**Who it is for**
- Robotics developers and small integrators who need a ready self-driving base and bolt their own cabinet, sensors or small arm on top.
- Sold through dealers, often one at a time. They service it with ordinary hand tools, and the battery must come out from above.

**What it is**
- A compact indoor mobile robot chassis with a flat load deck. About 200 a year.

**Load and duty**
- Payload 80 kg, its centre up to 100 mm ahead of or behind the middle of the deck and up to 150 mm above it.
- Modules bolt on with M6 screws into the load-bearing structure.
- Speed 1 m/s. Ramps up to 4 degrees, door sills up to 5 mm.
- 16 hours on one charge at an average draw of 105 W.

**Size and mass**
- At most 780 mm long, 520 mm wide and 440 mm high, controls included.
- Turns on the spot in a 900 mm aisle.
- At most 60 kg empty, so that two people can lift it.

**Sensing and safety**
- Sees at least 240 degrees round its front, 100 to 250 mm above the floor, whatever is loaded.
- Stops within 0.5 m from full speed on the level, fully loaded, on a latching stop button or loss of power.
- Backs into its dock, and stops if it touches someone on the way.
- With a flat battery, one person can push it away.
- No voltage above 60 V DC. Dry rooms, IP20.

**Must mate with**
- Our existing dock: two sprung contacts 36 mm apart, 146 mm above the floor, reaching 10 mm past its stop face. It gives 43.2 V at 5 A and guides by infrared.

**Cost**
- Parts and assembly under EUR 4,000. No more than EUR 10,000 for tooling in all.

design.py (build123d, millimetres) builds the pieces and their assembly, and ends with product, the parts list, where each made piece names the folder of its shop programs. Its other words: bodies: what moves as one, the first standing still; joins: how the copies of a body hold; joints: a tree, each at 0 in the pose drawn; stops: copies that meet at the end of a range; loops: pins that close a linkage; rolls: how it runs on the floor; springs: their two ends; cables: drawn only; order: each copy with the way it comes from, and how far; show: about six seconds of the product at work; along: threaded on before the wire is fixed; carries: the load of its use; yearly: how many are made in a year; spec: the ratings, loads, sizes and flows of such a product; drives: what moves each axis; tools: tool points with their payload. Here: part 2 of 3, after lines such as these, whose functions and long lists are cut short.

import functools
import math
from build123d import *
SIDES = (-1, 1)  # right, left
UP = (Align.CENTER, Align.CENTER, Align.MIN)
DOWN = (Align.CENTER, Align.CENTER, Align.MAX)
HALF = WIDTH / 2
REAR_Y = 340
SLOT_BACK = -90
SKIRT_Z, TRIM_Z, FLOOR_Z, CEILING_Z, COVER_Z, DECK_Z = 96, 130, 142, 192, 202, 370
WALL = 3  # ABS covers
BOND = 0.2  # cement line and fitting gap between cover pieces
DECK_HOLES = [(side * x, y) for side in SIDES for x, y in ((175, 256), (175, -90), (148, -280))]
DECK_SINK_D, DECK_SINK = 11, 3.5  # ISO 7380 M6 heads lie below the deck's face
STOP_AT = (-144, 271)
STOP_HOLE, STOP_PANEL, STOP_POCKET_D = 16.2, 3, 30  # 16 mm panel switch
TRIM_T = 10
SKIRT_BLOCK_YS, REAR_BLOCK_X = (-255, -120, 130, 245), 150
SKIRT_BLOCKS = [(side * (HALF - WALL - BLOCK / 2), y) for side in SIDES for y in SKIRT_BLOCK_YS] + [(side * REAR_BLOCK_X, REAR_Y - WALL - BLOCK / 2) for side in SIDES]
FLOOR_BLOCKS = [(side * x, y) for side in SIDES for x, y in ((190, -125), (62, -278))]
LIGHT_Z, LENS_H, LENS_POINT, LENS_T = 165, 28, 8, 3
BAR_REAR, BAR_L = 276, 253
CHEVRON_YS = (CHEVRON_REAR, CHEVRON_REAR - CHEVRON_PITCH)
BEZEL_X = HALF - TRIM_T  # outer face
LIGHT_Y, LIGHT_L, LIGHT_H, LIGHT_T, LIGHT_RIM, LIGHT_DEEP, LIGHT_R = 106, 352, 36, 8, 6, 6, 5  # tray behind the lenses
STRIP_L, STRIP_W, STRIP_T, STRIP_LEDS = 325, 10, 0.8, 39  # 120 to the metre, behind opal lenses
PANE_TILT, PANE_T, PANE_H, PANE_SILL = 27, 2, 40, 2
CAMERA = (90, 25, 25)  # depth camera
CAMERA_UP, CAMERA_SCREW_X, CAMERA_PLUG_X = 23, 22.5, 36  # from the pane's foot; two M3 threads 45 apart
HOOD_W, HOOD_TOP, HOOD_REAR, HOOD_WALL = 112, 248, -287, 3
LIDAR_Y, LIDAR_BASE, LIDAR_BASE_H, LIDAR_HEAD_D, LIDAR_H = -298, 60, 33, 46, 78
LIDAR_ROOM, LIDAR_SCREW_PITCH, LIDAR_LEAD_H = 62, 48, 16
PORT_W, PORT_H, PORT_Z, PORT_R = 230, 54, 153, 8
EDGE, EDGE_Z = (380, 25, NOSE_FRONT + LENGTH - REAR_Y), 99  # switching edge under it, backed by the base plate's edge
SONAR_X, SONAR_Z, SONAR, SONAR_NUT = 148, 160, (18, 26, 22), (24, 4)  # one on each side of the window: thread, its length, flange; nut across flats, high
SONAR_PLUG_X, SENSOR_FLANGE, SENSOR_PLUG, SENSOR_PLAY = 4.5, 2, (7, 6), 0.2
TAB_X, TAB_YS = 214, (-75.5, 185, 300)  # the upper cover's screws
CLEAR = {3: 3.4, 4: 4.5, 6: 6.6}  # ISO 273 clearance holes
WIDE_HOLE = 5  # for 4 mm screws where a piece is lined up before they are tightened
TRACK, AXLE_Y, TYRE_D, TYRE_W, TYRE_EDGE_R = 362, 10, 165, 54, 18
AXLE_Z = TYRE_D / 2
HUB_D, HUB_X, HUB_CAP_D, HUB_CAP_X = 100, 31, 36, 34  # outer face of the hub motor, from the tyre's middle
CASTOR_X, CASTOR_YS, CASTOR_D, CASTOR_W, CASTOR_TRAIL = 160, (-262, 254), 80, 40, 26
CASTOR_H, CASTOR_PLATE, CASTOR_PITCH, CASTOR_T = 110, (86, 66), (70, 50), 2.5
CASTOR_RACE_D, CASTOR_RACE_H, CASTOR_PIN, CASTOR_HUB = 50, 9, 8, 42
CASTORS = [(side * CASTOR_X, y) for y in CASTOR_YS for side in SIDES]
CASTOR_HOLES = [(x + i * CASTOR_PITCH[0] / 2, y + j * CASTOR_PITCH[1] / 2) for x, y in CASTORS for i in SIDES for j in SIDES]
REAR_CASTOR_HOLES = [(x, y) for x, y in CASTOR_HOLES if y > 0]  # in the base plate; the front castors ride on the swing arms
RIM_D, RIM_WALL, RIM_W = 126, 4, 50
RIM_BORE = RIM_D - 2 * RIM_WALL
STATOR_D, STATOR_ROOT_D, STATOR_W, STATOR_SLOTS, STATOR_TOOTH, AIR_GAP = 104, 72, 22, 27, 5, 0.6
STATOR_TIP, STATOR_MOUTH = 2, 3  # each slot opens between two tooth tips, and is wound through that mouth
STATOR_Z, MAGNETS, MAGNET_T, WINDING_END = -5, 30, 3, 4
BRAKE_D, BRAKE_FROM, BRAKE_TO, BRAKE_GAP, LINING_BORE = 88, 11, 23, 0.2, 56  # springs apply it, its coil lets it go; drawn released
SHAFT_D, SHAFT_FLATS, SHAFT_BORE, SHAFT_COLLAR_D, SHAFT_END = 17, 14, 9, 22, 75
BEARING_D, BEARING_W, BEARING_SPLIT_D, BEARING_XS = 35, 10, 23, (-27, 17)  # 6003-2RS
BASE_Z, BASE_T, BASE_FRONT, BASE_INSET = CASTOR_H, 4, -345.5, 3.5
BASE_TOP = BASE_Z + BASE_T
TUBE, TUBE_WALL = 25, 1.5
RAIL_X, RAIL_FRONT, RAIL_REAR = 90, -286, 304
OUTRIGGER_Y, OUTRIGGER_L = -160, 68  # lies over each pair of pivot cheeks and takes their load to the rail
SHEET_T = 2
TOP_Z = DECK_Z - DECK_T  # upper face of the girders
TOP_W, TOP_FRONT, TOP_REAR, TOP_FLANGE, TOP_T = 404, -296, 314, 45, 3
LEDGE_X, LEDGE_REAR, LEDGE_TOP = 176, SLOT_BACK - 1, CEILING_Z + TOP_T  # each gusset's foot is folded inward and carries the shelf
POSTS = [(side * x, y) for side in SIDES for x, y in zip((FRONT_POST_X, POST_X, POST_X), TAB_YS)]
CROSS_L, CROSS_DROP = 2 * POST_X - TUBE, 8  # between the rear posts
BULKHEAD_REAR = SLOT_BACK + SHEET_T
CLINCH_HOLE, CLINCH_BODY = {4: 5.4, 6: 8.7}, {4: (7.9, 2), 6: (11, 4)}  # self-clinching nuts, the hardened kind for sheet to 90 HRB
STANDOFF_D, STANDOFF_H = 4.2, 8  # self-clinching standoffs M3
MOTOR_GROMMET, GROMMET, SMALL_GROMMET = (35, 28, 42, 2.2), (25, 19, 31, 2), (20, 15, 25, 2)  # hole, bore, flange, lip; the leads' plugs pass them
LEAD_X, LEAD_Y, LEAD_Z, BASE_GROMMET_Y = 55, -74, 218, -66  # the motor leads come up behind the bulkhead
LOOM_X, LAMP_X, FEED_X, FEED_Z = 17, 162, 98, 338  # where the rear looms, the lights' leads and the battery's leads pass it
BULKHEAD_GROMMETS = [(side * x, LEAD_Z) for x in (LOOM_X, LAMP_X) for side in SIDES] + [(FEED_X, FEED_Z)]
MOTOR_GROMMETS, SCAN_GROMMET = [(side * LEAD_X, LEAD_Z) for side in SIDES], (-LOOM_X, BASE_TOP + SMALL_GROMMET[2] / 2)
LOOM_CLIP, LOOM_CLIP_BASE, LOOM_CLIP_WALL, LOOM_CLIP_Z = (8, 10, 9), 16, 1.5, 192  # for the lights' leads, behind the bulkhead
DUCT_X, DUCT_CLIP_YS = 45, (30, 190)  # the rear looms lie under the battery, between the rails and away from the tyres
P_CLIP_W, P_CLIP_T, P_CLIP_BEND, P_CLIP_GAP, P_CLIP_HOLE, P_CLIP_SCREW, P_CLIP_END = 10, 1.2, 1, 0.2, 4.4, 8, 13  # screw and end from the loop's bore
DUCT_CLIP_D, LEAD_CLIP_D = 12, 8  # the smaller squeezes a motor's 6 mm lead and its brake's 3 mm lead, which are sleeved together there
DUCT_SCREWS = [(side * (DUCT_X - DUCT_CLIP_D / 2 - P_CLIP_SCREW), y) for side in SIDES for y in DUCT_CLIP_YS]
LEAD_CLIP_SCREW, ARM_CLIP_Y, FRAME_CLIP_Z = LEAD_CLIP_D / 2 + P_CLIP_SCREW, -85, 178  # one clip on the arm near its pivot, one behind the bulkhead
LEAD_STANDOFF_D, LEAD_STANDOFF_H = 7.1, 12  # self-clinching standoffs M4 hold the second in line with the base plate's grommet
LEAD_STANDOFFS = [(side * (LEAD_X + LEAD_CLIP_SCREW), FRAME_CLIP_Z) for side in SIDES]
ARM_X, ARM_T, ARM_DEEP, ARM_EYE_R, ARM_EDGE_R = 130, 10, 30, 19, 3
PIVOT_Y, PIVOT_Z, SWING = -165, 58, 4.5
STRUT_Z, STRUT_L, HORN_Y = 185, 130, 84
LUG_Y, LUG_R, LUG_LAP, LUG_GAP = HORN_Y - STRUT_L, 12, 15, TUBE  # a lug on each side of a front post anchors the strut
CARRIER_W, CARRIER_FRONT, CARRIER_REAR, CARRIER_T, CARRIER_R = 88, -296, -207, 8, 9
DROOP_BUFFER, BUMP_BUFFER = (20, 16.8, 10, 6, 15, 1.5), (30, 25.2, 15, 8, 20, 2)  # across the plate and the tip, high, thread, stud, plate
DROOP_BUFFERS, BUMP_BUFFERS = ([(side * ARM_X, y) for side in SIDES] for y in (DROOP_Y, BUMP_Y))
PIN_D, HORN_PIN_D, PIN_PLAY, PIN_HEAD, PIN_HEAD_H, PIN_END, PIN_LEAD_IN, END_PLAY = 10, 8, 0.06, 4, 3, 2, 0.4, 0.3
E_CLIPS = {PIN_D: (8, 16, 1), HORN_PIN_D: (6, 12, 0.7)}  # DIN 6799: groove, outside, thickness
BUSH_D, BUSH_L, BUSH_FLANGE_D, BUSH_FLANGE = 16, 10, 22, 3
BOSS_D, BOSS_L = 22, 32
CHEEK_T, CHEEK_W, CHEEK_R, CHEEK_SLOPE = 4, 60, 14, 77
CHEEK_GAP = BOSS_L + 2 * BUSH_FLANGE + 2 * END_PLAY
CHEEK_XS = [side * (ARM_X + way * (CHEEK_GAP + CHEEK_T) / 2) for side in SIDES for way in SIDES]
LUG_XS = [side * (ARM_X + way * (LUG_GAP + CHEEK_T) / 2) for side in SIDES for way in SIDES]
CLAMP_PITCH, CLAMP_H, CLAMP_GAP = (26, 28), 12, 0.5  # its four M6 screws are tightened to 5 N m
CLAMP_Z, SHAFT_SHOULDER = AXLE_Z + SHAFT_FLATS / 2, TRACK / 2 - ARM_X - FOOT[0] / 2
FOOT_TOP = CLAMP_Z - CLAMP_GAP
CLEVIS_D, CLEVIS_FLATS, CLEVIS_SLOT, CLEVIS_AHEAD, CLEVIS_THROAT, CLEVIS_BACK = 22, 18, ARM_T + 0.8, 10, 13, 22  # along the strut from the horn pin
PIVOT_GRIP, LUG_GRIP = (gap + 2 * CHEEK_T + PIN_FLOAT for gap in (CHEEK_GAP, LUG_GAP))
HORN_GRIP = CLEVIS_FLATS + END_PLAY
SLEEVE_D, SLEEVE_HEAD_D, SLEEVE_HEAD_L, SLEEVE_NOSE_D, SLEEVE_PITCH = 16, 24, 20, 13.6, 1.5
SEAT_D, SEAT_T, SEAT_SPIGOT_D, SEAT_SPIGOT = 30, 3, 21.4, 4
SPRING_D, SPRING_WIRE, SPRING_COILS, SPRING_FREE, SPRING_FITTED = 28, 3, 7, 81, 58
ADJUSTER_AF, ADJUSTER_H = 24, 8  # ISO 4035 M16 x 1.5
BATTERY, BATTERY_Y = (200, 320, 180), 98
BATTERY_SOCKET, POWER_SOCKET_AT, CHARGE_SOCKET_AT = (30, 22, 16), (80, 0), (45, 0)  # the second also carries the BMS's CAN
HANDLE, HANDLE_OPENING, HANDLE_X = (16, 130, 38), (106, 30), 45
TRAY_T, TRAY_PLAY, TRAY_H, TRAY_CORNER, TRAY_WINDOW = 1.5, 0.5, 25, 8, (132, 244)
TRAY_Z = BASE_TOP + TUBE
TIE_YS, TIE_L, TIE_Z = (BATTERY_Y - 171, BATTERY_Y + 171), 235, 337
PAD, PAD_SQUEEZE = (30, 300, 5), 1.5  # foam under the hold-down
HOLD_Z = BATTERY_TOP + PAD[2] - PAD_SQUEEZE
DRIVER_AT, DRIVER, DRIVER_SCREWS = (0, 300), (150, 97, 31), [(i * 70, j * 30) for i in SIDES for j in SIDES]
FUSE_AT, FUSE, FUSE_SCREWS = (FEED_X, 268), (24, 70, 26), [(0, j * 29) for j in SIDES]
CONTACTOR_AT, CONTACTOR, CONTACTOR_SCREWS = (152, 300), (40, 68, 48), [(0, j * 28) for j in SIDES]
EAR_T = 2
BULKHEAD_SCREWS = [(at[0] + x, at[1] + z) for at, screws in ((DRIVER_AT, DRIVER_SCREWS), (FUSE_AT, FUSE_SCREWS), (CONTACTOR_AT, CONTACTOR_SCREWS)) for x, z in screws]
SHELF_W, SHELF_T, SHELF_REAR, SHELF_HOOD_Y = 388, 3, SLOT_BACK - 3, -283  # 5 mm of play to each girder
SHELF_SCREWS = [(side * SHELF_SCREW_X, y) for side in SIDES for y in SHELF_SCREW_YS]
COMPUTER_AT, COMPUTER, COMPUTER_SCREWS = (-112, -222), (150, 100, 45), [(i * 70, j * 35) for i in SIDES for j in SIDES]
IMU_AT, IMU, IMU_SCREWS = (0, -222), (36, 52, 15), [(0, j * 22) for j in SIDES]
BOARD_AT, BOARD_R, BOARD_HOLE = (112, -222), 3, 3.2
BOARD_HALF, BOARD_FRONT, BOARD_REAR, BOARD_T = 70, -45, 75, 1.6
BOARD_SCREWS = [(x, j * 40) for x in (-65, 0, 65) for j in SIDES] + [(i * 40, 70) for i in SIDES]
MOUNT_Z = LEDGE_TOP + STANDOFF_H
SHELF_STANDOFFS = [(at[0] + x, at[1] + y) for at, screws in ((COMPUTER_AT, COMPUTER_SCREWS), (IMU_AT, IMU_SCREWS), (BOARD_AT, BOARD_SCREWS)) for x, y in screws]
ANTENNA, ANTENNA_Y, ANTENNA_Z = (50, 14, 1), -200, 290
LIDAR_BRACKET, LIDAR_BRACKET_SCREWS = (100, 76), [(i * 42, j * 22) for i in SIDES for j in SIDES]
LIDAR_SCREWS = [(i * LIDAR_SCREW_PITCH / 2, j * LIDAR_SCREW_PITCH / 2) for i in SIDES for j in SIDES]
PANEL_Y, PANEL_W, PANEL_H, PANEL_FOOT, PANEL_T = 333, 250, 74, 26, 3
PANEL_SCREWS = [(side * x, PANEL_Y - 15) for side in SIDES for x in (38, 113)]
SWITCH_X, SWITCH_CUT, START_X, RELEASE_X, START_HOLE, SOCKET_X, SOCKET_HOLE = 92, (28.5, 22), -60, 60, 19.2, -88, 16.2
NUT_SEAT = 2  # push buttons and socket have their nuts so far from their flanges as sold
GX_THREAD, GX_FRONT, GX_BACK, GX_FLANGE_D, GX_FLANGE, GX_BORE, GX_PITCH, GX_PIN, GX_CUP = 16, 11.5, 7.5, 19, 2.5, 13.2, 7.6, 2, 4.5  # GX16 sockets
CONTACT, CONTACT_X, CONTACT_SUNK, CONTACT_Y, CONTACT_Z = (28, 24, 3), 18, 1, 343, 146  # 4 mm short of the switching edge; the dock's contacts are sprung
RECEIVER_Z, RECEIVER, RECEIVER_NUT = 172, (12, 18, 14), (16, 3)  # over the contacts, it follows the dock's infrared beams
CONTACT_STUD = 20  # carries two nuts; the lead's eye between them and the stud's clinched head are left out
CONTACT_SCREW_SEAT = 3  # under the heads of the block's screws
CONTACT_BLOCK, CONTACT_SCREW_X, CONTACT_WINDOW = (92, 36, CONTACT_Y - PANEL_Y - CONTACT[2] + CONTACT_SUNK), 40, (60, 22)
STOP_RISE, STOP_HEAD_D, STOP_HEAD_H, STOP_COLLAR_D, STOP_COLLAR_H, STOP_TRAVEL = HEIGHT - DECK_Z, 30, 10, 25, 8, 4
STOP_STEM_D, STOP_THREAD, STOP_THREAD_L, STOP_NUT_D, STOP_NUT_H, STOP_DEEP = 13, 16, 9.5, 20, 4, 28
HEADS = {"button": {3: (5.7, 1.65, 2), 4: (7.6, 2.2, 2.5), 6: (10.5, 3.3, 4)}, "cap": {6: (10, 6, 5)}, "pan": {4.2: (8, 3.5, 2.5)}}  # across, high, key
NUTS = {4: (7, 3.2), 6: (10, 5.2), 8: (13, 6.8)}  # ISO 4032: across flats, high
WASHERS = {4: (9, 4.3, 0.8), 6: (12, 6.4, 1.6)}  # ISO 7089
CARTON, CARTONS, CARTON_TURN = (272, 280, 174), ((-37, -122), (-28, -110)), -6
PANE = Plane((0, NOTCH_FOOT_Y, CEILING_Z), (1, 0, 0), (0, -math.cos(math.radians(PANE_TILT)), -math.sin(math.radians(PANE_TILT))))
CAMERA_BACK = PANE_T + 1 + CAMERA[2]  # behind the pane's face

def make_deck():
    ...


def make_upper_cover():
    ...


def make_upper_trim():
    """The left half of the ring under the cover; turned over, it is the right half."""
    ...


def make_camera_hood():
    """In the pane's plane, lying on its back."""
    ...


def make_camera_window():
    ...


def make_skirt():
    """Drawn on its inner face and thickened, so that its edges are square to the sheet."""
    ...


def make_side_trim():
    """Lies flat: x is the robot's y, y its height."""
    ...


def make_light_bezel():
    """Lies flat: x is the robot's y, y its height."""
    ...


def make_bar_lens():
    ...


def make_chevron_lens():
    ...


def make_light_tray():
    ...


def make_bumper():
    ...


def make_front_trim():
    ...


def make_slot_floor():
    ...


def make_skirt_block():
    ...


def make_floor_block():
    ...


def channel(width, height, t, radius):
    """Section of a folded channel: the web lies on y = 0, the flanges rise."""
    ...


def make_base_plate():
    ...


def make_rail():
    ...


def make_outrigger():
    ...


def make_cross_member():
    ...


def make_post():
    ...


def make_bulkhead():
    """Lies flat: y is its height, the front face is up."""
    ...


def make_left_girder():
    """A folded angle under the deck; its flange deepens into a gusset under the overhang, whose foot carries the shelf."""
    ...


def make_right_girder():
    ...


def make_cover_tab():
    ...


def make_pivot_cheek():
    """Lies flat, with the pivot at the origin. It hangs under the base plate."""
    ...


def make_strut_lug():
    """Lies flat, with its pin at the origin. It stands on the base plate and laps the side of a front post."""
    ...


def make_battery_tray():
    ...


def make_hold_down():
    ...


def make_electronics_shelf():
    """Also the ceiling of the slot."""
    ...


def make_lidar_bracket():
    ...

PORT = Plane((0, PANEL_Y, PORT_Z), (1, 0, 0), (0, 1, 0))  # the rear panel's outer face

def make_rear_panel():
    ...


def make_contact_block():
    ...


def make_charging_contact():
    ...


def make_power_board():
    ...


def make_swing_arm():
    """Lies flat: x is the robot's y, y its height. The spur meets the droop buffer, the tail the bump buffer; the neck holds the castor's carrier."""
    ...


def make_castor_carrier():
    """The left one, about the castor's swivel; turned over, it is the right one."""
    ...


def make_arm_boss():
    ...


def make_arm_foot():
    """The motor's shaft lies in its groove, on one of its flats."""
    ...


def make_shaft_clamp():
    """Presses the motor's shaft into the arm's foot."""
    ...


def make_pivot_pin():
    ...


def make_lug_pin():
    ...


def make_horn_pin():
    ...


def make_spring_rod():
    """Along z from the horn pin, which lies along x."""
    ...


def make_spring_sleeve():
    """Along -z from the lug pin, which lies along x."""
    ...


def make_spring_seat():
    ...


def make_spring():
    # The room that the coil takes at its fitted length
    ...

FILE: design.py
# ---------------------------------------------------------------- bought: hub motor, along z with its outer face up


def ring(outer, inner, low, high):
    with BuildPart() as band:
        with BuildSketch(Plane.XY.offset(low)):
            Circle(outer / 2)
            if inner:
                Circle(inner / 2, mode=Mode.SUBTRACT)
        extrude(amount=high - low)
    return band.part


def make_tyre():
    with BuildPart() as tyre:
        Cylinder(TYRE_D / 2, TYRE_W)
        fillet(tyre.edges().filter_by(GeomType.CIRCLE), TYRE_EDGE_R)
        Hole(RIM_D / 2)
    return tyre.part


def make_hub_shell():
    with BuildPart() as shell:
        Cylinder(RIM_D / 2, RIM_W)
        Cylinder(HUB_D / 2, HUB_X, align=UP)
        fillet(shell.faces().sort_by(Axis.Z)[-1].edges(), 2)
        Cylinder(HUB_CAP_D / 2, HUB_CAP_X, align=UP)
        fillet(shell.faces().sort_by(Axis.Z)[-1].edges(), 1)
        add(ring(RIM_BORE, 0, -RIM_W / 2, RIM_W / 2 - RIM_WALL), mode=Mode.SUBTRACT)
        add(ring(HUB_D - 2 * RIM_WALL, 0, 0, HUB_X - RIM_WALL), mode=Mode.SUBTRACT)
        add(ring(BEARING_D + 2 * RIM_WALL, BEARING_D, BEARING_XS[1], HUB_X - RIM_WALL))
        add(ring(BEARING_SPLIT_D + 6, 0, 0, HUB_X - 1), mode=Mode.SUBTRACT)
    return shell.part


def make_hub_cover():
    with BuildPart() as cover:
        add(ring(RIM_BORE, BEARING_D, -RIM_W / 2, -RIM_W / 2 + RIM_WALL))
        add(ring(BEARING_D + 2 * RIM_WALL, BEARING_D, BEARING_XS[0], BEARING_XS[0] + BEARING_W))
    return cover.part


def make_magnet_ring():
    face = STATOR_D / 2 + AIR_GAP
    with BuildPart() as rotor:
        with BuildSketch(Plane.XY.offset(STATOR_Z)):
            Circle(RIM_BORE / 2)
            Circle(face, mode=Mode.SUBTRACT)
            with PolarLocations(face, MAGNETS):
                Rectangle(2 * MAGNET_T, 1.5, mode=Mode.SUBTRACT)
        extrude(amount=STATOR_W / 2, both=True)
    return rotor.part


def stator_slots():
    with BuildSketch() as slots:
        Circle(STATOR_D / 2 - STATOR_TIP)
        Circle(STATOR_ROOT_D / 2, mode=Mode.SUBTRACT)
        with PolarLocations((STATOR_D + STATOR_ROOT_D) / 4, STATOR_SLOTS):
            Rectangle(STATOR_D - STATOR_ROOT_D, STATOR_TOOTH, mode=Mode.SUBTRACT)
    return slots.sketch


def make_stator():
    with BuildPart() as stator:
        with BuildSketch(Plane.XY.offset(STATOR_Z)):
            Circle(STATOR_D / 2)
            Circle(STATOR_ROOT_D / 2 - 6, mode=Mode.SUBTRACT)
            add(stator_slots(), mode=Mode.SUBTRACT)
            with PolarLocations(STATOR_D / 2 - STATOR_TIP, STATOR_SLOTS, start_angle=180 / STATOR_SLOTS):
                Rectangle(2 * STATOR_TIP, STATOR_MOUTH, mode=Mode.SUBTRACT)
        extrude(amount=STATOR_W / 2, both=True)
        add(ring(STATOR_ROOT_D - 12, SHAFT_COLLAR_D, STATOR_Z - 3, STATOR_Z + 3))
    return stator.part


def make_winding():
    with BuildPart() as winding:
        extrude(Plane.XY.offset(STATOR_Z) * stator_slots(), STATOR_W / 2, both=True)
        for low in (STATOR_Z - STATOR_W / 2 - WINDING_END, STATOR_Z + STATOR_W / 2):
            add(ring(STATOR_D - 4, STATOR_ROOT_D, low, low + WINDING_END))
    return winding.part


def make_brake_magnet():
    # Coil, springs and armature plate are drawn as one
    with BuildPart() as magnet:
        add(ring(BRAKE_D, SHAFT_COLLAR_D, BRAKE_FROM, BRAKE_TO))
        add(ring(BEARING_D + 3 * RIM_WALL, 0, BEARING_XS[1] - 0.5, BRAKE_TO), mode=Mode.SUBTRACT)
    return magnet.part


def make_brake_disc():
    return ring(BRAKE_D, LINING_BORE, BRAKE_TO + BRAKE_GAP, HUB_X - RIM_WALL)


def make_motor_shaft():
    with BuildPart() as shaft:
        add(ring(SHAFT_D, 0, -SHAFT_END, BEARING_XS[1] + BEARING_W))
        chamfer(shaft.faces().sort_by(Axis.Z)[0].edges(), 0.5)
        add(ring(SHAFT_COLLAR_D, 0, BEARING_XS[0] + BEARING_W, BEARING_XS[1]))
        add(ring(SHAFT_COLLAR_D, 0, -SHAFT_SHOULDER, BEARING_XS[0]))
        add(ring(SHAFT_BORE, 0, -SHAFT_END, 0), mode=Mode.SUBTRACT)
        with Locations(*[(0, side * (SHAFT_FLATS + SHAFT_D) / 2, -SHAFT_SHOULDER) for side in SIDES]):
            Box(SHAFT_D, SHAFT_D, SHAFT_END, align=DOWN, mode=Mode.SUBTRACT)
    return shaft.part


def make_wheel_encoder():
    return ring(46, SHAFT_COLLAR_D, -15.5, -13.5)


def make_bearing_inner():
    return ring(BEARING_SPLIT_D - BOND, SHAFT_D, 0, BEARING_W)


def make_bearing_outer():
    return ring(BEARING_D, BEARING_SPLIT_D, 0, BEARING_W)


# ---------------------------------------------------------------- bought: castor, hanging from z = 0, its wheel toward +y

CASTOR_AXLE = Plane((0, CASTOR_TRAIL, CASTOR_D / 2 - CASTOR_H), (0, 1, 0), (1, 0, 0))
CASTOR_CROWN = -CASTOR_T - CASTOR_RACE_H


def make_castor_plate():
    with BuildPart() as plate:
        with BuildSketch():
            RectangleRounded(*CASTOR_PLATE, 6)
        extrude(amount=-CASTOR_T)
        with GridLocations(*CASTOR_PITCH, 2, 2):
            Hole(7 / 2)
        with Locations((0, 0, -CASTOR_T)):  # upper ball race
            Cone(CASTOR_RACE_D / 2 - 2, CASTOR_RACE_D / 2 - 7, CASTOR_RACE_H / 2 - 0.1, align=DOWN)
        add(ring(CASTOR_PIN + 2, 0, CASTOR_CROWN - CASTOR_T - 0.1, 0))  # king pin and its rivet head
        add(ring(CASTOR_PIN + 8, 0, CASTOR_CROWN - CASTOR_T - 2.5, CASTOR_CROWN - CASTOR_T - 0.1))
    return plate.part


def make_castor_fork():
    with BuildPart() as fork:
        hanging = Plane((0, 0, CASTOR_CROWN), (1, 0, 0), (0, 1, 0))
        extrude(hanging * channel(CASTOR_HUB + 2 * CASTOR_T, CASTOR_H, CASTOR_T, 1.5 * CASTOR_T), CASTOR_D, both=True)
        with BuildSketch(Plane.YZ):
            half, axle = CASTOR_RACE_D / 2, CASTOR_AXLE.origin
            Polygon((-half, CASTOR_CROWN), (-half, CASTOR_CROWN - CASTOR_RACE_H), (axle.Y - CASTOR_PIN, axle.Z - 4), (axle.Y + CASTOR_PIN, axle.Z + 2), (half + 3, CASTOR_CROWN), align=None)
            with Locations((axle.Y, axle.Z)):
                Circle(CASTOR_PIN + 1)
        extrude(amount=CASTOR_D, both=True, mode=Mode.INTERSECT)
        with Locations((0, 0, CASTOR_CROWN)):  # lower ball race
            Cone(CASTOR_RACE_D / 2, CASTOR_RACE_D / 2 - 2, CASTOR_RACE_H / 2, align=UP)
            Cylinder(CASTOR_PIN / 2 + 1.1, 3 * CASTOR_RACE_H, mode=Mode.SUBTRACT)
        with Locations(CASTOR_AXLE):  # riveted axle
            Cylinder(CASTOR_PIN / 2, CASTOR_HUB + 2 * CASTOR_T + 3)
    return fork.part


def make_castor_wheel():
    with BuildPart() as wheel:
        with Locations(CASTOR_AXLE):
            Cylinder(CASTOR_D / 2, CASTOR_W)
        fillet(wheel.edges().filter_by(GeomType.CIRCLE), CASTOR_W / 2 - 1)
        with Locations(CASTOR_AXLE):
            Cylinder(CASTOR_PIN + 1, CASTOR_HUB - 0.4)
            Hole(CASTOR_PIN / 2 + 0.1)
    return wheel.part


# ---------------------------------------------------------------- bought: electrics


def make_battery():
    with BuildPart() as battery:
        Box(*BATTERY, align=UP)
        fillet(battery.edges(), 5)
        with Locations((0, -BATTERY_Y, BATTERY[2])), Locations(POWER_SOCKET_AT, CHARGE_SOCKET_AT):  # keyed plugs in their sockets
            Box(*BATTERY_SOCKET, align=UP)
        with BuildSketch(*[Plane.YZ.offset(side * HANDLE_X) for side in SIDES]):
            with Locations((0, BATTERY[2])):
                RectangleRounded(HANDLE[1], 2 * HANDLE[2], 14)
                RectangleRounded(HANDLE_OPENING[0], 2 * HANDLE_OPENING[1], 8, mode=Mode.SUBTRACT)
        extrude(amount=HANDLE[0] / 2, both=True)
    return battery.part


def make_battery_pad():
    with BuildPart() as pad:
        Box(*PAD, align=DOWN)
    return pad.part


def flanged_case(size, screws, hole, ear):
    """A case on z = 0 with a mounting ear at each end of its longer side."""
    along_x = size[0] > size[1]
    with BuildPart() as case:
        Box(size[0], size[1], EAR_T, align=UP)
        Box(size[0] - 2 * ear * along_x, size[1] - 2 * ear * (not along_x), size[2], align=UP)
        fillet(case.edges().filter_by(Axis.Z).filter_by(lambda e: e.length > EAR_T), 2)
        with Locations(*screws):
            Hole(hole / 2)
    return case.part


def make_motor_driver():
    with BuildPart() as driver:
        add(flanged_case(DRIVER, DRIVER_SCREWS, WIDE_HOLE, 11))
        with Locations((0, 8, DRIVER[2])), GridLocations(10, 0, 12, 1):  # cooling ribs
            Box(5, DRIVER[1] - 26, 5, align=DOWN, mode=Mode.SUBTRACT)
        with Locations((0, -DRIVER[1] / 2, 20)), GridLocations(26, 0, 5, 1):  # plugs: right motor, bus, supply minus and plus, left motor
            Box(22, 12, 14)
    return driver.part


def make_fuse_holder():
    return flanged_case(FUSE, FUSE_SCREWS, WIDE_HOLE, 12)


def make_contactor():
    with BuildPart() as contactor:
        add(flanged_case(CONTACTOR, CONTACTOR_SCREWS, WIDE_HOLE, 12))
        with Locations((0, 0, CONTACTOR[2])), GridLocations(20, 0, 2, 1):  # shrouded main terminals
            Cylinder(7, 8, align=UP)
    return contactor.part


def make_computer():
    with BuildPart() as computer:
        add(flanged_case(COMPUTER, COMPUTER_SCREWS, CLEAR[3], 10))
        with Locations((0, 0, COMPUTER[2])), GridLocations(8, 0, 15, 1):  # cooling fins
            Box(5, COMPUTER[1], 10, align=DOWN, mode=Mode.SUBTRACT)
        with Locations((0, COMPUTER[1] / 2, 18)), GridLocations(18, 0, 7, 1):  # plugs
            Box(14, 12, 10)
    return computer.part


def make_inertial_sensor():
    return flanged_case(IMU, IMU_SCREWS, CLEAR[3], 8)


def make_lidar():
    with BuildPart() as lidar:
        with BuildSketch():
            RectangleRounded(LIDAR_BASE, LIDAR_BASE, 4)
        extrude(amount=LIDAR_BASE_H)
        chamfer(lidar.faces().sort_by(Axis.Z)[-1].edges(), 0.8)
        Cylinder(LIDAR_HEAD_D / 2, LIDAR_H, align=UP)
        chamfer(lidar.faces().sort_by(Axis.Z)[-1].edges(), 1.5)
        with Locations((0, LIDAR_BASE / 2, LIDAR_LEAD_H)):  # plug
            Cylinder(6, 16, rotation=(90, 0, 0))
        with Locations(*LIDAR_SCREWS):
            Cylinder(3 / 2, 8, align=UP, mode=Mode.SUBTRACT)  # M3
    return lidar.part


def make_depth_camera():
    """Its back lies on z = 0."""
    with BuildPart() as camera:
        with BuildSketch():
            RectangleRounded(*CAMERA[:2], 8)
        extrude(amount=CAMERA[2])
        with Locations((0, 0, CAMERA[2])), GridLocations(25, 0, 3, 1):  # lenses and projector
            Cylinder(5, 1, align=DOWN, mode=Mode.SUBTRACT)
        with Locations(*[(side * CAMERA_SCREW_X, 0) for side in SIDES]):
            Cylinder(3 / 2, 7, align=UP, mode=Mode.SUBTRACT)  # M3
    return camera.part


def make_switching_edge():
    with BuildPart() as edge:
        Box(*EDGE, align=(Align.CENTER, Align.MIN, Align.MIN))
        fillet(edge.edges().filter_by(Axis.X).group_by(Axis.Z)[-1], 3)
    return edge.part


def panel_sensor(size, plugs):
    """A threaded barrel whose flange bears at z = 0; it looks along z, and its plugs stand behind it."""
    thread_d, length, flange = size
    with BuildPart() as sensor:
        Cylinder(flange / 2, SENSOR_FLANGE, align=UP)
        chamfer(sensor.edges().sort_by(Axis.Z)[-1], 0.8)
        Cylinder(thread_d / 2, length, align=DOWN)
        with Locations(*[(x, 0, -length) for x in plugs]):
            Cylinder(SENSOR_PLUG[0] / 2, SENSOR_PLUG[1], align=DOWN)
    return sensor.part


def make_sonar():
    return panel_sensor(SONAR, (-SONAR_PLUG_X, SONAR_PLUG_X))


def make_sonar_nut():
    return hexagon(SONAR_NUT[0], SONAR[0], -WALL - SONAR_NUT[1], -WALL)


def make_dock_receiver():
    return panel_sensor(RECEIVER, (0,))


def make_receiver_nut():
    return hexagon(RECEIVER_NUT[0], RECEIVER[0], -PANEL_T - RECEIVER_NUT[1], -PANEL_T)


def make_light_strip():
    with BuildPart() as strip:
        Box(STRIP_L, STRIP_W, STRIP_T, align=UP)
        with Locations((0, 0, STRIP_T)), GridLocations(STRIP_L / STRIP_LEDS, 0, STRIP_LEDS, 1):
            Box(3.5, 2.8, 0.8, align=UP)
    return strip.part


def make_antenna():
    with BuildPart() as antenna:
        Box(*ANTENNA, align=UP)
    return antenna.part


def make_stop_body():
    with BuildPart() as body:
        Cylinder(STOP_COLLAR_D / 2, STOP_COLLAR_H, align=UP)
        fillet(body.edges().group_by(Axis.Z)[-1], 1.2)
        Cylinder(STOP_THREAD / 2, STOP_THREAD_L, align=DOWN)
        with Locations((0, 0, STOP_COLLAR_H)):
            Cylinder(STOP_STEM_D / 2 + 0.15, STOP_TRAVEL + 3, align=DOWN, mode=Mode.SUBTRACT)
    return body.part


def make_stop_head():
    with BuildPart() as head:
        with Locations((0, 0, STOP_RISE)):
            Cylinder(STOP_HEAD_D / 2, STOP_HEAD_H, align=DOWN)
        fillet(head.edges().group_by(Axis.Z)[-1], 4)
        fillet(head.edges().group_by(Axis.Z)[0], 1.5)
        add(ring(STOP_COLLAR_D + 1, 0, STOP_COLLAR_H + STOP_TRAVEL, STOP_RISE - STOP_HEAD_H))
        add(ring(STOP_STEM_D, 0, STOP_COLLAR_H - 2, STOP_RISE - STOP_HEAD_H))
    return head.part


def make_stop_nut():
    with BuildPart() as nut:
        add(ring(STOP_NUT_D, STOP_THREAD, -STOP_PANEL - STOP_NUT_H, -STOP_PANEL))
        with PolarLocations(STOP_NUT_D / 2, 12):
            Hole(1)
    return nut.part


def make_stop_contacts():
    with BuildPart() as contacts:
        with Locations((0, 0, -STOP_THREAD_L)):
            Box(STOP_NUT_D, STOP_NUT_D, STOP_DEEP - STOP_THREAD_L, align=DOWN)
        fillet(contacts.edges().filter_by(Axis.Z), 2)
        with Locations((0, 0, -STOP_DEEP)), GridLocations(8.8, 13.3, 2, 2):  # two normally closed contacts
            Box(2.8, 0.5, 6, align=DOWN)
    return contacts.part


def make_switch_housing():
    with BuildPart() as housing:
        Box(31, 25, 2.2, align=UP)
        Box(SWITCH_CUT[0] - 0.3, SWITCH_CUT[1] - 0.3, 17, align=DOWN)
        with BuildSketch(Plane.XZ):  # snap wedges
            end = SWITCH_CUT[0] / 2 - 0.2
            Polygon((end, -PANEL_T), (end, -11), (end + 0.75, -PANEL_T - 0.4), align=None)
            mirror(about=Plane.YZ)
        extrude(amount=5, both=True)
        with Locations((0, 0, -5.6)):
            Box(SWITCH_CUT[0] - 2.3, SWITCH_CUT[1] - 1.7, 10, align=UP, mode=Mode.SUBTRACT)
        with Locations(Plane.XZ), Locations((0, 1.1)):
            Cylinder(0.65, SWITCH_CUT[1] - 0.8, mode=Mode.SUBTRACT)
        with Locations((5, 0, -17)), GridLocations(10, 11, 2, 2):
            Box(0.8, 6.3, 9, align=DOWN)
    return housing.part


def make_switch_rocker():
    reach, tilt = SWITCH_CUT[0] / 2 - 1.3, 8
    rise = 1.4 + reach * math.tan(math.radians(tilt))
    with BuildPart() as rocker:
        with BuildSketch(Plane.XZ.shift_origin((0, 0, 1.1)).rotated((0, -tilt, 0))):
            Circle(reach)
            Polygon((0, 1.4), (-reach, rise), (-reach, -2), (reach, -2), (reach, rise), align=None, mode=Mode.INTERSECT)
        extrude(amount=SWITCH_CUT[1] / 2 - 1, both=True)
        with Locations(Plane.XZ), Locations((0, 1.1)):
            Cylinder(0.6, SWITCH_CUT[1] - 0.9)
    return rocker.part


def make_start_body():
    with BuildPart() as body:
        Cylinder(11, 2, align=UP)
        chamfer(body.edges().sort_by(Axis.Z)[-1], 0.8)
        Cylinder(19 / 2, 16, align=DOWN)
        Cylinder(17 / 2, 30, align=DOWN)
        with Locations((0, 0, -30)), GridLocations(4.75, 0, 3, 1):
            Box(0.5, 2.8, 7, align=DOWN)
        add(ring(14.7, 0, -3, 2), mode=Mode.SUBTRACT)
    return body.part


def make_start_button():
    return ring(14.5, 0, -0.5, 2.3)


def hexagon(across, bore, low, high):
    with BuildPart() as nut:
        with BuildSketch(Plane.XY.offset(low)):
            RegularPolygon(across / 2, 6, major_radius=False)
            Circle(bore / 2, mode=Mode.SUBTRACT)
        extrude(amount=high - low)
    return nut.part


def make_start_nut():
    return hexagon(22, 19, -NUT_SEAT - 3, -NUT_SEAT)


def make_socket_shell():
    """GX16; z = 0 is the panel's inner face."""
    with BuildPart() as shell:
        add(ring(GX_THREAD, 0, -GX_BACK, GX_FRONT))
        add(ring(GX_FLANGE_D, 0, -GX_FLANGE, 0))
        chamfer(shell.faces().sort_by(Axis.Z)[-1].edges(), 0.4)
        Hole(GX_BORE / 2)
        with Locations((0, GX_BORE / 2)):  # key slot
            Box(2.2, 1.2, GX_FRONT + 1, align=UP, mode=Mode.SUBTRACT)
    return shell.part


def make_socket_insert(count=3):
    with BuildPart() as insert:
        add(ring(GX_BORE - 0.06, 0, -GX_BACK, 1))
        with PolarLocations(GX_PITCH / 2, count, start_angle=150):
            Hole(GX_PIN / 2 + 0.03)
    return insert.part


def make_socket_pins(count=3):
    with BuildPart() as pins:
        with Locations((0, 0, -GX_BACK - GX_CUP)), PolarLocations(GX_PITCH / 2, count, start_angle=150):
            Cylinder(GX_PIN / 2, GX_BACK + GX_CUP + GX_FRONT - 2, align=UP)
            chamfer(pins.faces().group_by(Axis.Z)[-1].edges(), 0.4)
            Cylinder(0.32 * GX_PIN, GX_CUP - 0.5, align=UP, mode=Mode.SUBTRACT)  # solder cups
    return pins.part


def make_socket_nut():
    return hexagon(18, GX_THREAD + 0.08, NUT_SEAT, NUT_SEAT + 2)


def make_carton():
    with BuildPart() as carton:
        Box(*CARTON, align=UP)
        with Locations((0, 0, CARTON[2])):  # where the flaps meet
            Box(CARTON[0], 1.5, 1, align=DOWN, mode=Mode.SUBTRACT)
    return carton.part


# ---------------------------------------------------------------- bought: standard parts


def make_bush():
    with BuildPart() as bush:
        add(ring(BUSH_D, PIN_D, BUSH_FLANGE - BUSH_L, 0))
        add(ring(BUSH_FLANGE_D, PIN_D, 0, BUSH_FLANGE))
        rims = bush.edges().filter_by(GeomType.CIRCLE).group_by(Axis.Z)
        chamfer(rims[0] + rims[-1], 0.4)
    return bush.part


def make_buffer_stud(size):
    across, _, _, m, length, plate = size
    with BuildPart() as stud:
        Cylinder(m / 2, length, align=UP)
        chamfer(stud.edges().group_by(Axis.Z)[-1], m / 10)
        Cylinder(across / 2 - 1, plate, align=DOWN)
    return stud.part


def make_buffer(size):
    across, tip, high, _, _, plate = size
    with BuildPart() as buffer:
        Cone(tip / 2, across / 2, high, align=DOWN)
        fillet(buffer.edges().group_by(Axis.Z)[0], 0.06 * across)
        Cylinder(across / 2 - 1, plate, align=DOWN, mode=Mode.SUBTRACT)
    return buffer.part


def make_grommet(size, panel):
    hole, bore, flange, lip = size
    with BuildPart() as grommet:
        with Locations((0, 0, lip / 2), (0, 0, -panel - lip / 2)):
            Cylinder(flange / 2, lip)
        fillet(grommet.edges(), 0.4 * lip)
        Cylinder(hole / 2, panel, align=DOWN)
        Hole(bore / 2)
    return grommet.part


def make_p_clip(d):
    """Lies on z = 0; the loom runs along y, the screw stands toward +x."""
    loop, bend, end = (d + P_CLIP_T) / 2, P_CLIP_BEND + P_CLIP_T / 2, d / 2 + P_CLIP_END
    middle, leg = loop + P_CLIP_T / 2, 1.5 * P_CLIP_T + P_CLIP_GAP
    fall = math.degrees(math.asin((middle - leg - bend) / (loop + bend)))
    knee = (loop + bend) * math.cos(math.radians(fall))
    with BuildPart() as clip:
        with BuildLine(Plane.XZ) as band:
            Line((end, P_CLIP_T / 2), (0, P_CLIP_T / 2))
            CenterArc((0, middle), loop, -90, -270 - fall)
            CenterArc((knee, leg + bend), bend, 180 - fall, 90 + fall)
            Line((knee, leg), (end, leg))
        with BuildSketch(Plane((end, 0, P_CLIP_T / 2), (0, 1, 0), (-1, 0, 0))):
            Rectangle(P_CLIP_W, P_CLIP_T)
        sweep(path=band.line)
        with Locations((d / 2 + P_CLIP_SCREW, 0)):
            Hole(P_CLIP_HOLE / 2)
        fillet(clip.edges().filter_by(Axis.Z).group_by(Axis.X)[-1], 0.4 * P_CLIP_W)
    return clip.part


def make_loom_clip():
    # Its gate is drawn shut and in one with the base
    with BuildPart() as clip:
        Box(*LOOM_CLIP, align=UP)
        Box(LOOM_CLIP[0], LOOM_CLIP[1] - 2 * LOOM_CLIP_WALL, LOOM_CLIP[2] - LOOM_CLIP_WALL, align=UP, mode=Mode.SUBTRACT)
        fillet(clip.edges().filter_by(Axis.X).filter_by(lambda edge: edge.center().Z > 0), 2)
        Box(LOOM_CLIP_BASE - 4, LOOM_CLIP_BASE, LOOM_CLIP_WALL, align=UP)
    return clip.part


def make_e_clip(d):
    """DIN 6799, open toward -y."""
    groove, outside, t = E_CLIPS[d]
    with BuildPart() as clip:
        add(ring(outside, groove, 0, t))
        Box(0.82 * groove, outside, 2 * t, align=(Align.CENTER, Align.MAX, Align.CENTER), mode=Mode.SUBTRACT)
    return clip.part


@functools.cache
def make_screw(kind, d, length):
    across, high, key = HEADS[kind][d]
    with BuildPart() as screw:
        Cylinder(across / 2, high, align=UP)
        fillet(screw.edges().group_by(Axis.Z)[-1], 0.5 if kind == "cap" else 0.8 * high)
        Cylinder(d / 2, length, align=DOWN)
        chamfer(screw.edges().group_by(Axis.Z)[0], d / 10)
        with BuildSketch(Plane.XY.offset(high)):
            RegularPolygon(key / 2, 6, major_radius=False)
        extrude(amount=-0.6 * high, mode=Mode.SUBTRACT)
    return screw.part


def make_nut(d):
    return hexagon(NUTS[d][0], d, 0, NUTS[d][1])


def make_lock_nut():
    """ISO 7040 M6."""
    with BuildPart() as nut:
        add(make_nut(6))
        add(ring(9.4, 6, NUTS[6][1], 7))
    return nut.part


def make_washer(d):
    return ring(*WASHERS[d][:2], 0, WASHERS[d][2])


def make_clinch_nut(d):
    with BuildPart() as nut:
        add(ring(CLINCH_BODY[d][0], d, 0, CLINCH_BODY[d][1]))
        add(ring(CLINCH_HOLE[d], d, -0.9, 0))
    return nut.part


# ---------------------------------------------------------------- places


def facing(at, way, x_dir=None):
    """A place whose z points that way."""
    return Location(Plane(origin=at, x_dir=x_dir, z_dir=way))


def flank(x, y=0.0, z=0.0):
    """For a piece that lies flat and stands along the robot."""
    return facing((x, y, z), (1, 0, 0), (0, 1, 0))


def outward(side, x, y, z):
    """On one side of the robot, with z pointing out of it and y up."""
    return facing((side * x, y, z), (side, 0, 0), (0, side, 0))


def inward_of(x, t):
    """Where a flat piece t thick begins, right and left, if its outer face lies at x."""
    return -x, x - t


def on_bulkhead(x, z, ahead=0.0):
    return facing((x, SLOT_BACK - ahead, z), (0, -1, 0), (1, 0, 0))


def on_port(x, behind=0.0, z=PORT_Z):
    return Location(PORT) * Pos(x, PORT_Z - z, behind)


def on_strut(side, along):
    return facing((side * ARM_X, HORN_Y - along, STRUT_Z), (0, -1, 0), (1, 0, 0))


OVER = Rot(180, 0, 0)
MOTORS = [outward(side, TRACK / 2, AXLE_Y, AXLE_Z) for side in SIDES]
CASTOR_PLACES = [Pos(x, y, CASTOR_H) * Rot(0, 0, 180 * (y < 0)) for x, y in CASTORS]
PIVOT_PINS = [outward(side, ARM_X + CHEEK_GAP / 2 + CHEEK_T, PIVOT_Y, PIVOT_Z) for side in SIDES]
LUG_PINS = [outward(side, ARM_X + LUG_GAP / 2 + CHEEK_T, LUG_Y, STRUT_Z) for side in SIDES]
HORN_PINS = [outward(side, ARM_X + CLEVIS_FLATS / 2, HORN_Y, STRUT_Z) for side in SIDES]
SPRING_FROM = CLEVIS_BACK + SEAT_T
ADJUSTER_FROM = SPRING_FROM + SPRING_FITTED + SEAT_T
CLAMP_SCREWS = [(side * ARM_X + i * CLAMP_PITCH[0] / 2, AXLE_Y + j * CLAMP_PITCH[1] / 2) for side in SIDES for i in SIDES for j in SIDES]
CAMERA_PLACE = Location(PANE) * Pos(0, CAMERA_UP, -CAMERA_BACK)
STOP_PLACE = Pos(*STOP_AT, DECK_Z)
STRIP_X = BEZEL_X - WALL - LIGHT_DEEP
TRAY_PLACES = [facing((side * (BEZEL_X - WALL), LIGHT_Y, LIGHT_Z), (side, 0, 0), (0, 1, 0)) for side in SIDES]
DUCT_CLIPS = [Pos(side * DUCT_X, y, BASE_TOP) * Rot(0, 0, 90 + 90 * side) for side in SIDES for y in DUCT_CLIP_YS]
P_CLIP_LEGS = 2 * P_CLIP_T + P_CLIP_GAP
P_CLIP_TOP = BASE_TOP + P_CLIP_LEGS
ARM_CLIPS = [facing((side * (ARM_X - ARM_T / 2), ARM_CLIP_Y, PIVOT_Z + LEAD_CLIP_SCREW), (-side, 0, 0), (0, 0, -1)) for side in SIDES]
FRAME_CLIPS = [facing((side * LEAD_X, SLOT_BACK + LEAD_STANDOFF_H, FRAME_CLIP_Z), (0, 1, 0), (side, 0, 0)) for side in SIDES]
LEAD_WASHERS = [place * Pos(LEAD_CLIP_SCREW, 0, P_CLIP_LEGS) for place in ARM_CLIPS + FRAME_CLIPS]
HANDED = [Rot(0, 90 - 90 * side, 0) for side in SIDES]  # turns a flat left piece over into the right one
SONARS = [facing((side * SONAR_X, REAR_Y, SONAR_Z), (0, 1, 0), (1, 0, 0)) for side in SIDES]
CONTACT_FACE = CONTACT_Y - PANEL_Y

if __name__ == "__main__":
    m3, m4, m6 = make_screw("button", 3, 8), make_screw("button", 4, 8), make_screw("button", 6, 12)
    clinch4, clinch6 = make_clinch_nut(4), make_clinch_nut(6)
    block_screw, standoff = make_screw("pan", 4.2, 16), ring(STANDOFF_D, 3, 0, STANDOFF_H)

    def each(piece, places):
        return [place * piece for place in places]

    assembly = Compound(children=[
        Pos(0, 0, BASE_Z) * make_base_plate(),  # Base plate-1
        *each(make_rail(), [facing((side * RAIL_X, RAIL_FRONT, BASE_TOP + TUBE / 2), (0, 1, 0), (1, 0, 0)) for side in SIDES]),  # Rail
        *each(make_outrigger(), [outward(side, RAIL_X + TUBE / 2, OUTRIGGER_Y, BASE_TOP + TUBE / 2) for side in SIDES]),  # Outrigger
        *each(make_post(), [Pos(x, y, BASE_TOP) for x, y in POSTS]),  # Post
        flank(-CROSS_L / 2, TAB_YS[-1], TOP_Z - TOP_T - TUBE / 2 - CROSS_DROP) * make_cross_member(),  # Cross member-1
        on_bulkhead(0, 0, -SHEET_T) * make_bulkhead(),  # Bulkhead-1
        Pos() * make_right_girder(),  # Right girder-1
        Pos() * make_left_girder(),  # Left girder-1
        *each(make_cover_tab(), [Pos(side * TAB_X, y, CEILING_Z) * Rot(0, 0, 90 - 90 * side) for side in SIDES for y in TAB_YS]),  # Cover tab
        *each(make_pivot_cheek(), [flank(x, PIVOT_Y, PIVOT_Z) for x in CHEEK_XS]),  # Pivot cheek
        *each(make_strut_lug(), [flank(x, LUG_Y, STRUT_Z) for x in LUG_XS]),  # Strut lug
        Pos(0, BATTERY_Y, TRAY_Z) * make_battery_tray(),  # Battery tray-1
        *each(clinch6, [Pos(x, y, BASE_TOP) for x, y in REAR_CASTOR_HOLES]),  # Castor nut
        *each(clinch6, [Pos(x, y, TOP_Z - TOP_T) * OVER for x, y in DECK_HOLES]),  # Deck nut
        *each(clinch4, [on_bulkhead(x, z, -SHEET_T) * OVER for x, z in BULKHEAD_SCREWS]),  # Bulkhead nut
        *each(ring(LEAD_STANDOFF_D, 4, 0, LEAD_STANDOFF_H), [on_bulkhead(x, z) * OVER for x, z in LEAD_STANDOFFS]),  # Lead standoff
        *each(make_grommet(GROMMET, SHEET_T), [on_bulkhead(x, z) for x, z in BULKHEAD_GROMMETS]),  # Bulkhead grommet
        *each(make_grommet(MOTOR_GROMMET, SHEET_T), [on_bulkhead(x, z) for x, z in MOTOR_GROMMETS]),  # Motor lead grommet
        on_bulkhead(*SCAN_GROMMET) * make_grommet(SMALL_GROMMET, SHEET_T),  # Small grommet-1
        *each(make_grommet(MOTOR_GROMMET, BASE_T), [Pos(side * LEAD_X, BASE_GROMMET_Y, BASE_TOP) for side in SIDES]),  # Base grommet
        *each(make_loom_clip(), [facing((side * LAMP_X, BULKHEAD_REAR, LOOM_CLIP_Z), (0, 1, 0), (0, 0, 1)) for side in SIDES]),  # Loom clip
        *each(make_p_clip(DUCT_CLIP_D), DUCT_CLIPS),  # Duct clip
        *each(make_washer(4), [Pos(x, y, P_CLIP_TOP) for x, y in DUCT_SCREWS]),  # Duct clip washer
        *each(m4, [Pos(x, y, P_CLIP_TOP + WASHERS[4][2]) for x, y in DUCT_SCREWS]),  # Duct clip screw, nylon patch
        *each(make_p_clip(LEAD_CLIP_D), ARM_CLIPS + FRAME_CLIPS),  # Lead clip
        *each(make_washer(4), LEAD_WASHERS),  # Lead clip washer
        *each(m4, [place * Pos(0, 0, WASHERS[4][2]) for place in LEAD_WASHERS]),  # Lead clip screw, nylon patch
        *each(make_castor_plate(), CASTOR_PLACES),  # Castor plate
        *each(make_castor_fork(), CASTOR_PLACES),  # Castor fork
        *each(make_castor_wheel(), CASTOR_PLACES),  # Castor wheel
        *each(m6, [Pos(x, y, BASE_Z - CASTOR_T) * OVER for x, y in CASTOR_HOLES]),  # Castor screw, thread lock
        *each(make_buffer_stud(DROOP_BUFFER), [Pos(x, y, BASE_TOP) * OVER for x, y in DROOP_BUFFERS]),  # Buffer stud
        *each(make_buffer(DROOP_BUFFER), [Pos(x, y, BASE_TOP) * OVER for x, y in DROOP_BUFFERS]),  # Rubber buffer
        *each(make_nut(6), [Pos(x, y, BASE_Z) * OVER for x, y in DROOP_BUFFERS]),  # Buffer nut
        *each(make_buffer_stud(BUMP_BUFFER), [Pos(x, y, BASE_Z) for x, y in BUMP_BUFFERS]),  # Bump buffer stud
        *each(make_buffer(BUMP_BUFFER), [Pos(x, y, BASE_Z) for x, y in BUMP_BUFFERS]),  # Bump buffer
        *each(make_nut(8), [Pos(x, y, BASE_TOP) for x, y in BUMP_BUFFERS]),  # Bump buffer nut
        *each(make_swing_arm(), [flank(side * ARM_X) for side in SIDES]),  # Swing arm
        *each(make_arm_boss(), [flank(side * ARM_X, PIVOT_Y, PIVOT_Z) for side in SIDES]),  # Arm boss
        *each(make_arm_foot(), [Pos(side * ARM_X, AXLE_Y, FOOT_TOP) for side in SIDES]),  # Arm foot
        *each(make_castor_carrier(), [Pos(x, y, BASE_Z + CARRIER_T / 2) * turn for (x, y), turn in zip(CASTORS, HANDED)]),  # Castor carrier
        *each(make_bush(), [facing((side * ARM_X + way * BOSS_L / 2, PIVOT_Y, PIVOT_Z), (way, 0, 0)) for side in SIDES for way in SIDES]),  # Pivot bush
        *each(make_pivot_pin(), PIVOT_PINS),  # Pivot pin
        *each(make_e_clip(PIN_D), [place * Pos(0, 0, -PIVOT_GRIP - E_CLIPS[PIN_D][2]) * Rot(0, 0, 180) for place in PIVOT_PINS]),  # Pivot clip
        *each(make_lug_pin(), LUG_PINS),  # Lug pin
        *each(make_e_clip(PIN_D), [place * Pos(0, 0, -LUG_GRIP - E_CLIPS[PIN_D][2]) for place in LUG_PINS]),  # Lug clip
        *each(make_horn_pin(), HORN_PINS),  # Horn pin
        *each(make_e_clip(HORN_PIN_D), [place * Pos(0, 0, -HORN_GRIP - E_CLIPS[HORN_PIN_D][2]) for place in HORN_PINS]),  # Horn clip
        *each(make_spring_rod(), [on_strut(side, 0) for side in SIDES]),  # Spring rod
        *each(make_spring_sleeve(), [on_strut(side, STRUT_L) for side in SIDES]),  # Spring sleeve
        *each(make_spring_seat(), [place for side in SIDES for place in (on_strut(side, CLEVIS_BACK), on_strut(side, ADJUSTER_FROM) * OVER)]),  # Spring seat
        *each(make_spring(), [on_strut(side, SPRING_FROM) for side in SIDES]),  # Suspension spring
        *each(hexagon(ADJUSTER_AF, SLEEVE_D, 0, ADJUSTER_H), [on_strut(side, ADJUSTER_FROM + k * ADJUSTER_H) * Rot(0, 0, 90) for side in SIDES for k in (0, 1)]),  # Preload nut
        *each(make_motor_shaft(), MOTORS),  # Hub motor shaft
        *each(make_stator(), MOTORS),  # Hub motor stator
        *each(make_winding(), MOTORS),  # Hub motor winding
        *each(make_wheel_encoder(), MOTORS),  # Hub motor encoder
        *each(make_brake_magnet(), MOTORS),  # Hub brake magnet
        *each(make_brake_disc(), MOTORS),  # Hub brake disc
        *each(make_bearing_inner(), [place * Pos(0, 0, x) for place in MOTORS for x in BEARING_XS]),  # Hub bearing inner ring
        *each(make_bearing_outer(), [place * Pos(0, 0, x) for place in MOTORS for x in BEARING_XS]),  # Hub bearing outer ring
        *each(make_magnet_ring(), MOTORS),  # Hub motor rotor
        *each(make_hub_shell(), MOTORS),  # Hub motor shell
        *each(make_hub_cover(), MOTORS),  # Hub motor cover
        *each(make_tyre(), MOTORS),  # Drive tyre
        *each(make_shaft_clamp(), [Pos(side * ARM_X, AXLE_Y, CLAMP_Z) for side in SIDES]),  # Shaft clamp
        *each(make_screw("cap", 6, 25), [Pos(x, y, CLAMP_Z + CLAMP_H) for x, y in CLAMP_SCREWS]),  # Clamp screw, thread lock
        Pos(0, BATTERY_Y, TRAY_Z + TRAY_T) * make_battery(),  # Battery-1
        Pos(0, BATTERY_Y, HOLD_Z) * make_hold_down(),  # Hold-down-1
        Pos(0, BATTERY_Y, HOLD_Z) * make_battery_pad(),  # Battery pad-1
        *each(ring(6, 0, -TIE_L, 0), [Pos(0, y, TIE_Z) for y in TIE_YS]),  # Tie rod
        *each(make_nut(6), [Pos(0, y, z) for z in (BASE_Z - NUTS[6][1], BASE_TOP, HOLD_Z - NUTS[6][1]) for y in TIE_YS]),  # Tie rod nut
        *each(make_lock_nut(), [Pos(0, y, HOLD_Z + TRAY_T) for y in TIE_YS]),  # Hold-down nut
        on_bulkhead(*DRIVER_AT) * make_motor_driver(),  # Motor driver-1
        on_bulkhead(*FUSE_AT) * make_fuse_holder(),  # Main fuse-1
        on_bulkhead(*CONTACTOR_AT) * make_contactor(),  # Contactor-1
        *each(m4, [on_bulkhead(x, z, EAR_T) for x, z in BULKHEAD_SCREWS]),  # Bulkhead screw, thread lock
        Pos(0, 0, LEDGE_TOP) * make_electronics_shelf(),  # Electronics shelf-1
        *each(m4, [Pos(x, y, LEDGE_TOP + SHELF_T) for x, y in SHELF_SCREWS]),  # Shelf screw, thread lock
        *each(standoff, [Pos(x, y, LEDGE_TOP) for x, y in SHELF_STANDOFFS]),  # Standoff
        Pos(*COMPUTER_AT, MOUNT_Z) * make_computer(),  # Computer-1
        Pos(*IMU_AT, MOUNT_Z) * make_inertial_sensor(),  # Inertial sensor-1
        Pos(*BOARD_AT, MOUNT_Z) * make_power_board(),  # Power board-1
        *each(m3, [Pos(x, y, MOUNT_Z + EAR_T) for x, y in SHELF_STANDOFFS[: -len(BOARD_SCREWS)]]),  # Unit screw, thread lock
        *each(m3, [Pos(x, y, MOUNT_Z + BOARD_T) for x, y in SHELF_STANDOFFS[-len(BOARD_SCREWS) :]]),  # Board screw, nylon patch
        Pos() * make_rear_panel(),  # Rear panel-1
        *each(m4, [Pos(x, y, BASE_TOP + PANEL_T) for x, y in PANEL_SCREWS]),  # Panel screw, thread lock
        *each(clinch4, [on_port(side * CONTACT_SCREW_X, -PANEL_T, CONTACT_Z) * OVER for side in SIDES]),  # Panel nut
        on_port(0, 0, CONTACT_Z) * make_contact_block(),  # Contact block-1
        *each(m4, [on_port(side * CONTACT_SCREW_X, CONTACT_SCREW_SEAT, CONTACT_Z) for side in SIDES]),  # Contact block screw, nylon patch
        *each(make_charging_contact(), [on_port(side * CONTACT_X, CONTACT_FACE, CONTACT_Z) for side in SIDES]),  # Charging contact
        *each(ring(4, 0, 0, CONTACT_STUD), [on_port(side * CONTACT_X, CONTACT_FACE, CONTACT_Z) * OVER for side in SIDES]),  # Contact stud
        *each(make_washer(4), [on_port(side * CONTACT_X, 0, CONTACT_Z) * OVER for side in SIDES]),  # Contact washer
        *each(make_nut(4), [on_port(side * CONTACT_X, -WASHERS[4][2] - k * NUTS[4][1], CONTACT_Z) * OVER for k in (0, 1) for side in SIDES]),  # Contact nut
        on_port(0, 0, RECEIVER_Z) * make_dock_receiver(),  # Dock receiver-1
        on_port(0, 0, RECEIVER_Z) * make_receiver_nut(),  # Dock receiver nut-1
        on_port(SWITCH_X) * make_switch_housing(),  # Main switch housing-1
        on_port(SWITCH_X) * make_switch_rocker(),  # Main switch rocker-1
        on_port(START_X) * make_start_body(),  # Start button body-1
        on_port(START_X) * make_start_button(),  # Start button-1
        on_port(START_X, NUT_SEAT - PANEL_T) * make_start_nut(),  # Start button nut-1
        on_port(RELEASE_X, -PANEL_T) * make_socket_shell(),  # Release socket-1
        on_port(RELEASE_X, -PANEL_T) * make_socket_insert(4),  # Release socket insert-1
        on_port(RELEASE_X, -PANEL_T) * make_socket_pins(4),  # Release socket pins-1
        on_port(RELEASE_X, -NUT_SEAT) * make_socket_nut(),  # Release socket nut-1
        on_port(SOCKET_X, -PANEL_T) * make_socket_shell(),  # Charging socket-1
        on_port(SOCKET_X, -PANEL_T) * make_socket_insert(),  # Charging socket insert-1
        on_port(SOCKET_X, -PANEL_T) * make_socket_pins(),  # Charging socket pins-1
        on_port(SOCKET_X, -NUT_SEAT) * make_socket_nut(),  # Charging socket nut-1
        Pos() * make_skirt(),  # Skirt-1
        facing((0, REAR_Y, EDGE_Z), (0, 1, 0), (-1, 0, 0)) * make_switching_edge(),  # Rear switching edge-1
        *each(make_sonar(), SONARS),  # Rear sonar
        *each(make_sonar_nut(), SONARS),  # Rear sonar nut
        *each(make_skirt_block(), [Pos(x, y, BASE_TOP) * Rot(0, 0, 90 * (abs(x) == REAR_BLOCK_X)) for x, y in SKIRT_BLOCKS]),  # Skirt block
        *each(block_screw, [Pos(x, y, BASE_Z) * OVER for x, y in SKIRT_BLOCKS]),  # Skirt screw
        *each(make_side_trim(), [flank(x) for x in inward_of(HALF, TRIM_T)]),  # Side trim
        *each(make_light_bezel(), [flank(x) for x in inward_of(BEZEL_X, WALL)]),  # Light bezel
        *each(make_bar_lens(), [flank(x, BAR_REAR, LIGHT_Z) for x in inward_of(BEZEL_X, LENS_T)]),  # Bar lens
        *each(make_chevron_lens(), [flank(x, y, LIGHT_Z) for x in inward_of(BEZEL_X, LENS_T) for y in CHEVRON_YS]),  # Chevron lens
        *each(make_light_tray(), TRAY_PLACES),  # Light tray
        *each(make_light_strip(), [place * Pos(0, 0, -LIGHT_DEEP) for place in TRAY_PLACES]),  # Light strip
        Pos() * make_bumper(),  # Bumper-1
        Pos() * make_front_trim(),  # Front trim-1
        Pos(0, 0, FLOOR_Z - WALL) * make_slot_floor(),  # Slot floor-1
        *each(make_floor_block(), [Pos(x, y, BASE_TOP) for x, y in FLOOR_BLOCKS]),  # Floor block
        *each(block_screw, [Pos(x, y, BASE_Z) * OVER for x, y in FLOOR_BLOCKS]),  # Floor screw
        Pos(0, LIDAR_Y, BASE_Z) * make_lidar(),  # Lidar-1
        Pos(0, LIDAR_Y, BASE_Z) * make_lidar_bracket(),  # Lidar bracket-1
        *each(m3, [Pos(x, LIDAR_Y + y, BASE_Z - SHEET_T) * OVER for x, y in LIDAR_SCREWS]),  # Lidar screw, thread lock
        *each(m4, [Pos(x, LIDAR_Y + y, BASE_Z - SHEET_T) * OVER for x, y in LIDAR_BRACKET_SCREWS]),  # Bracket screw, thread lock
        Pos() * make_upper_cover(),  # Upper cover-1
        *each(make_upper_trim(), [Pos(0, 0, CEILING_Z + TRIM_T / 2) * turn for turn in HANDED]),  # Upper trim
        *each(make_screw("button", 4, 16), [Pos(side * TAB_X, y, COVER_Z) for side in SIDES for y in TAB_YS]),  # Cover screw, nylon patch
        Location(PANE) * make_camera_hood(),  # Camera hood-1
        Location(PANE) * Pos(0, PANE_SILL + PANE_H / 2, -PANE_T) * make_camera_window(),  # Camera window-1
        CAMERA_PLACE * make_depth_camera(),  # Depth camera-1
        *each(m3, [CAMERA_PLACE * Pos(side * CAMERA_SCREW_X, 0, -HOOD_WALL) * OVER for side in SIDES]),  # Camera screw, nylon patch
        *each(make_antenna(), [outward(side, HALF - WALL, ANTENNA_Y, ANTENNA_Z) * OVER for side in SIDES]),  # Wi-Fi antenna
        Pos(0, 0, DECK_Z) * make_deck(),  # Deck-1
        *each(m6, [Pos(x, y, DECK_Z - DECK_SINK) for x, y in DECK_HOLES]),  # Deck screw, thread lock
        STOP_PLACE * make_stop_body(),  # Emergency stop body-1
        STOP_PLACE * make_stop_head(),  # Emergency stop button-1
        STOP_PLACE * make_stop_nut(),  # Emergency stop nut-1
        STOP_PLACE * make_stop_contacts(),  # Emergency stop contacts-1
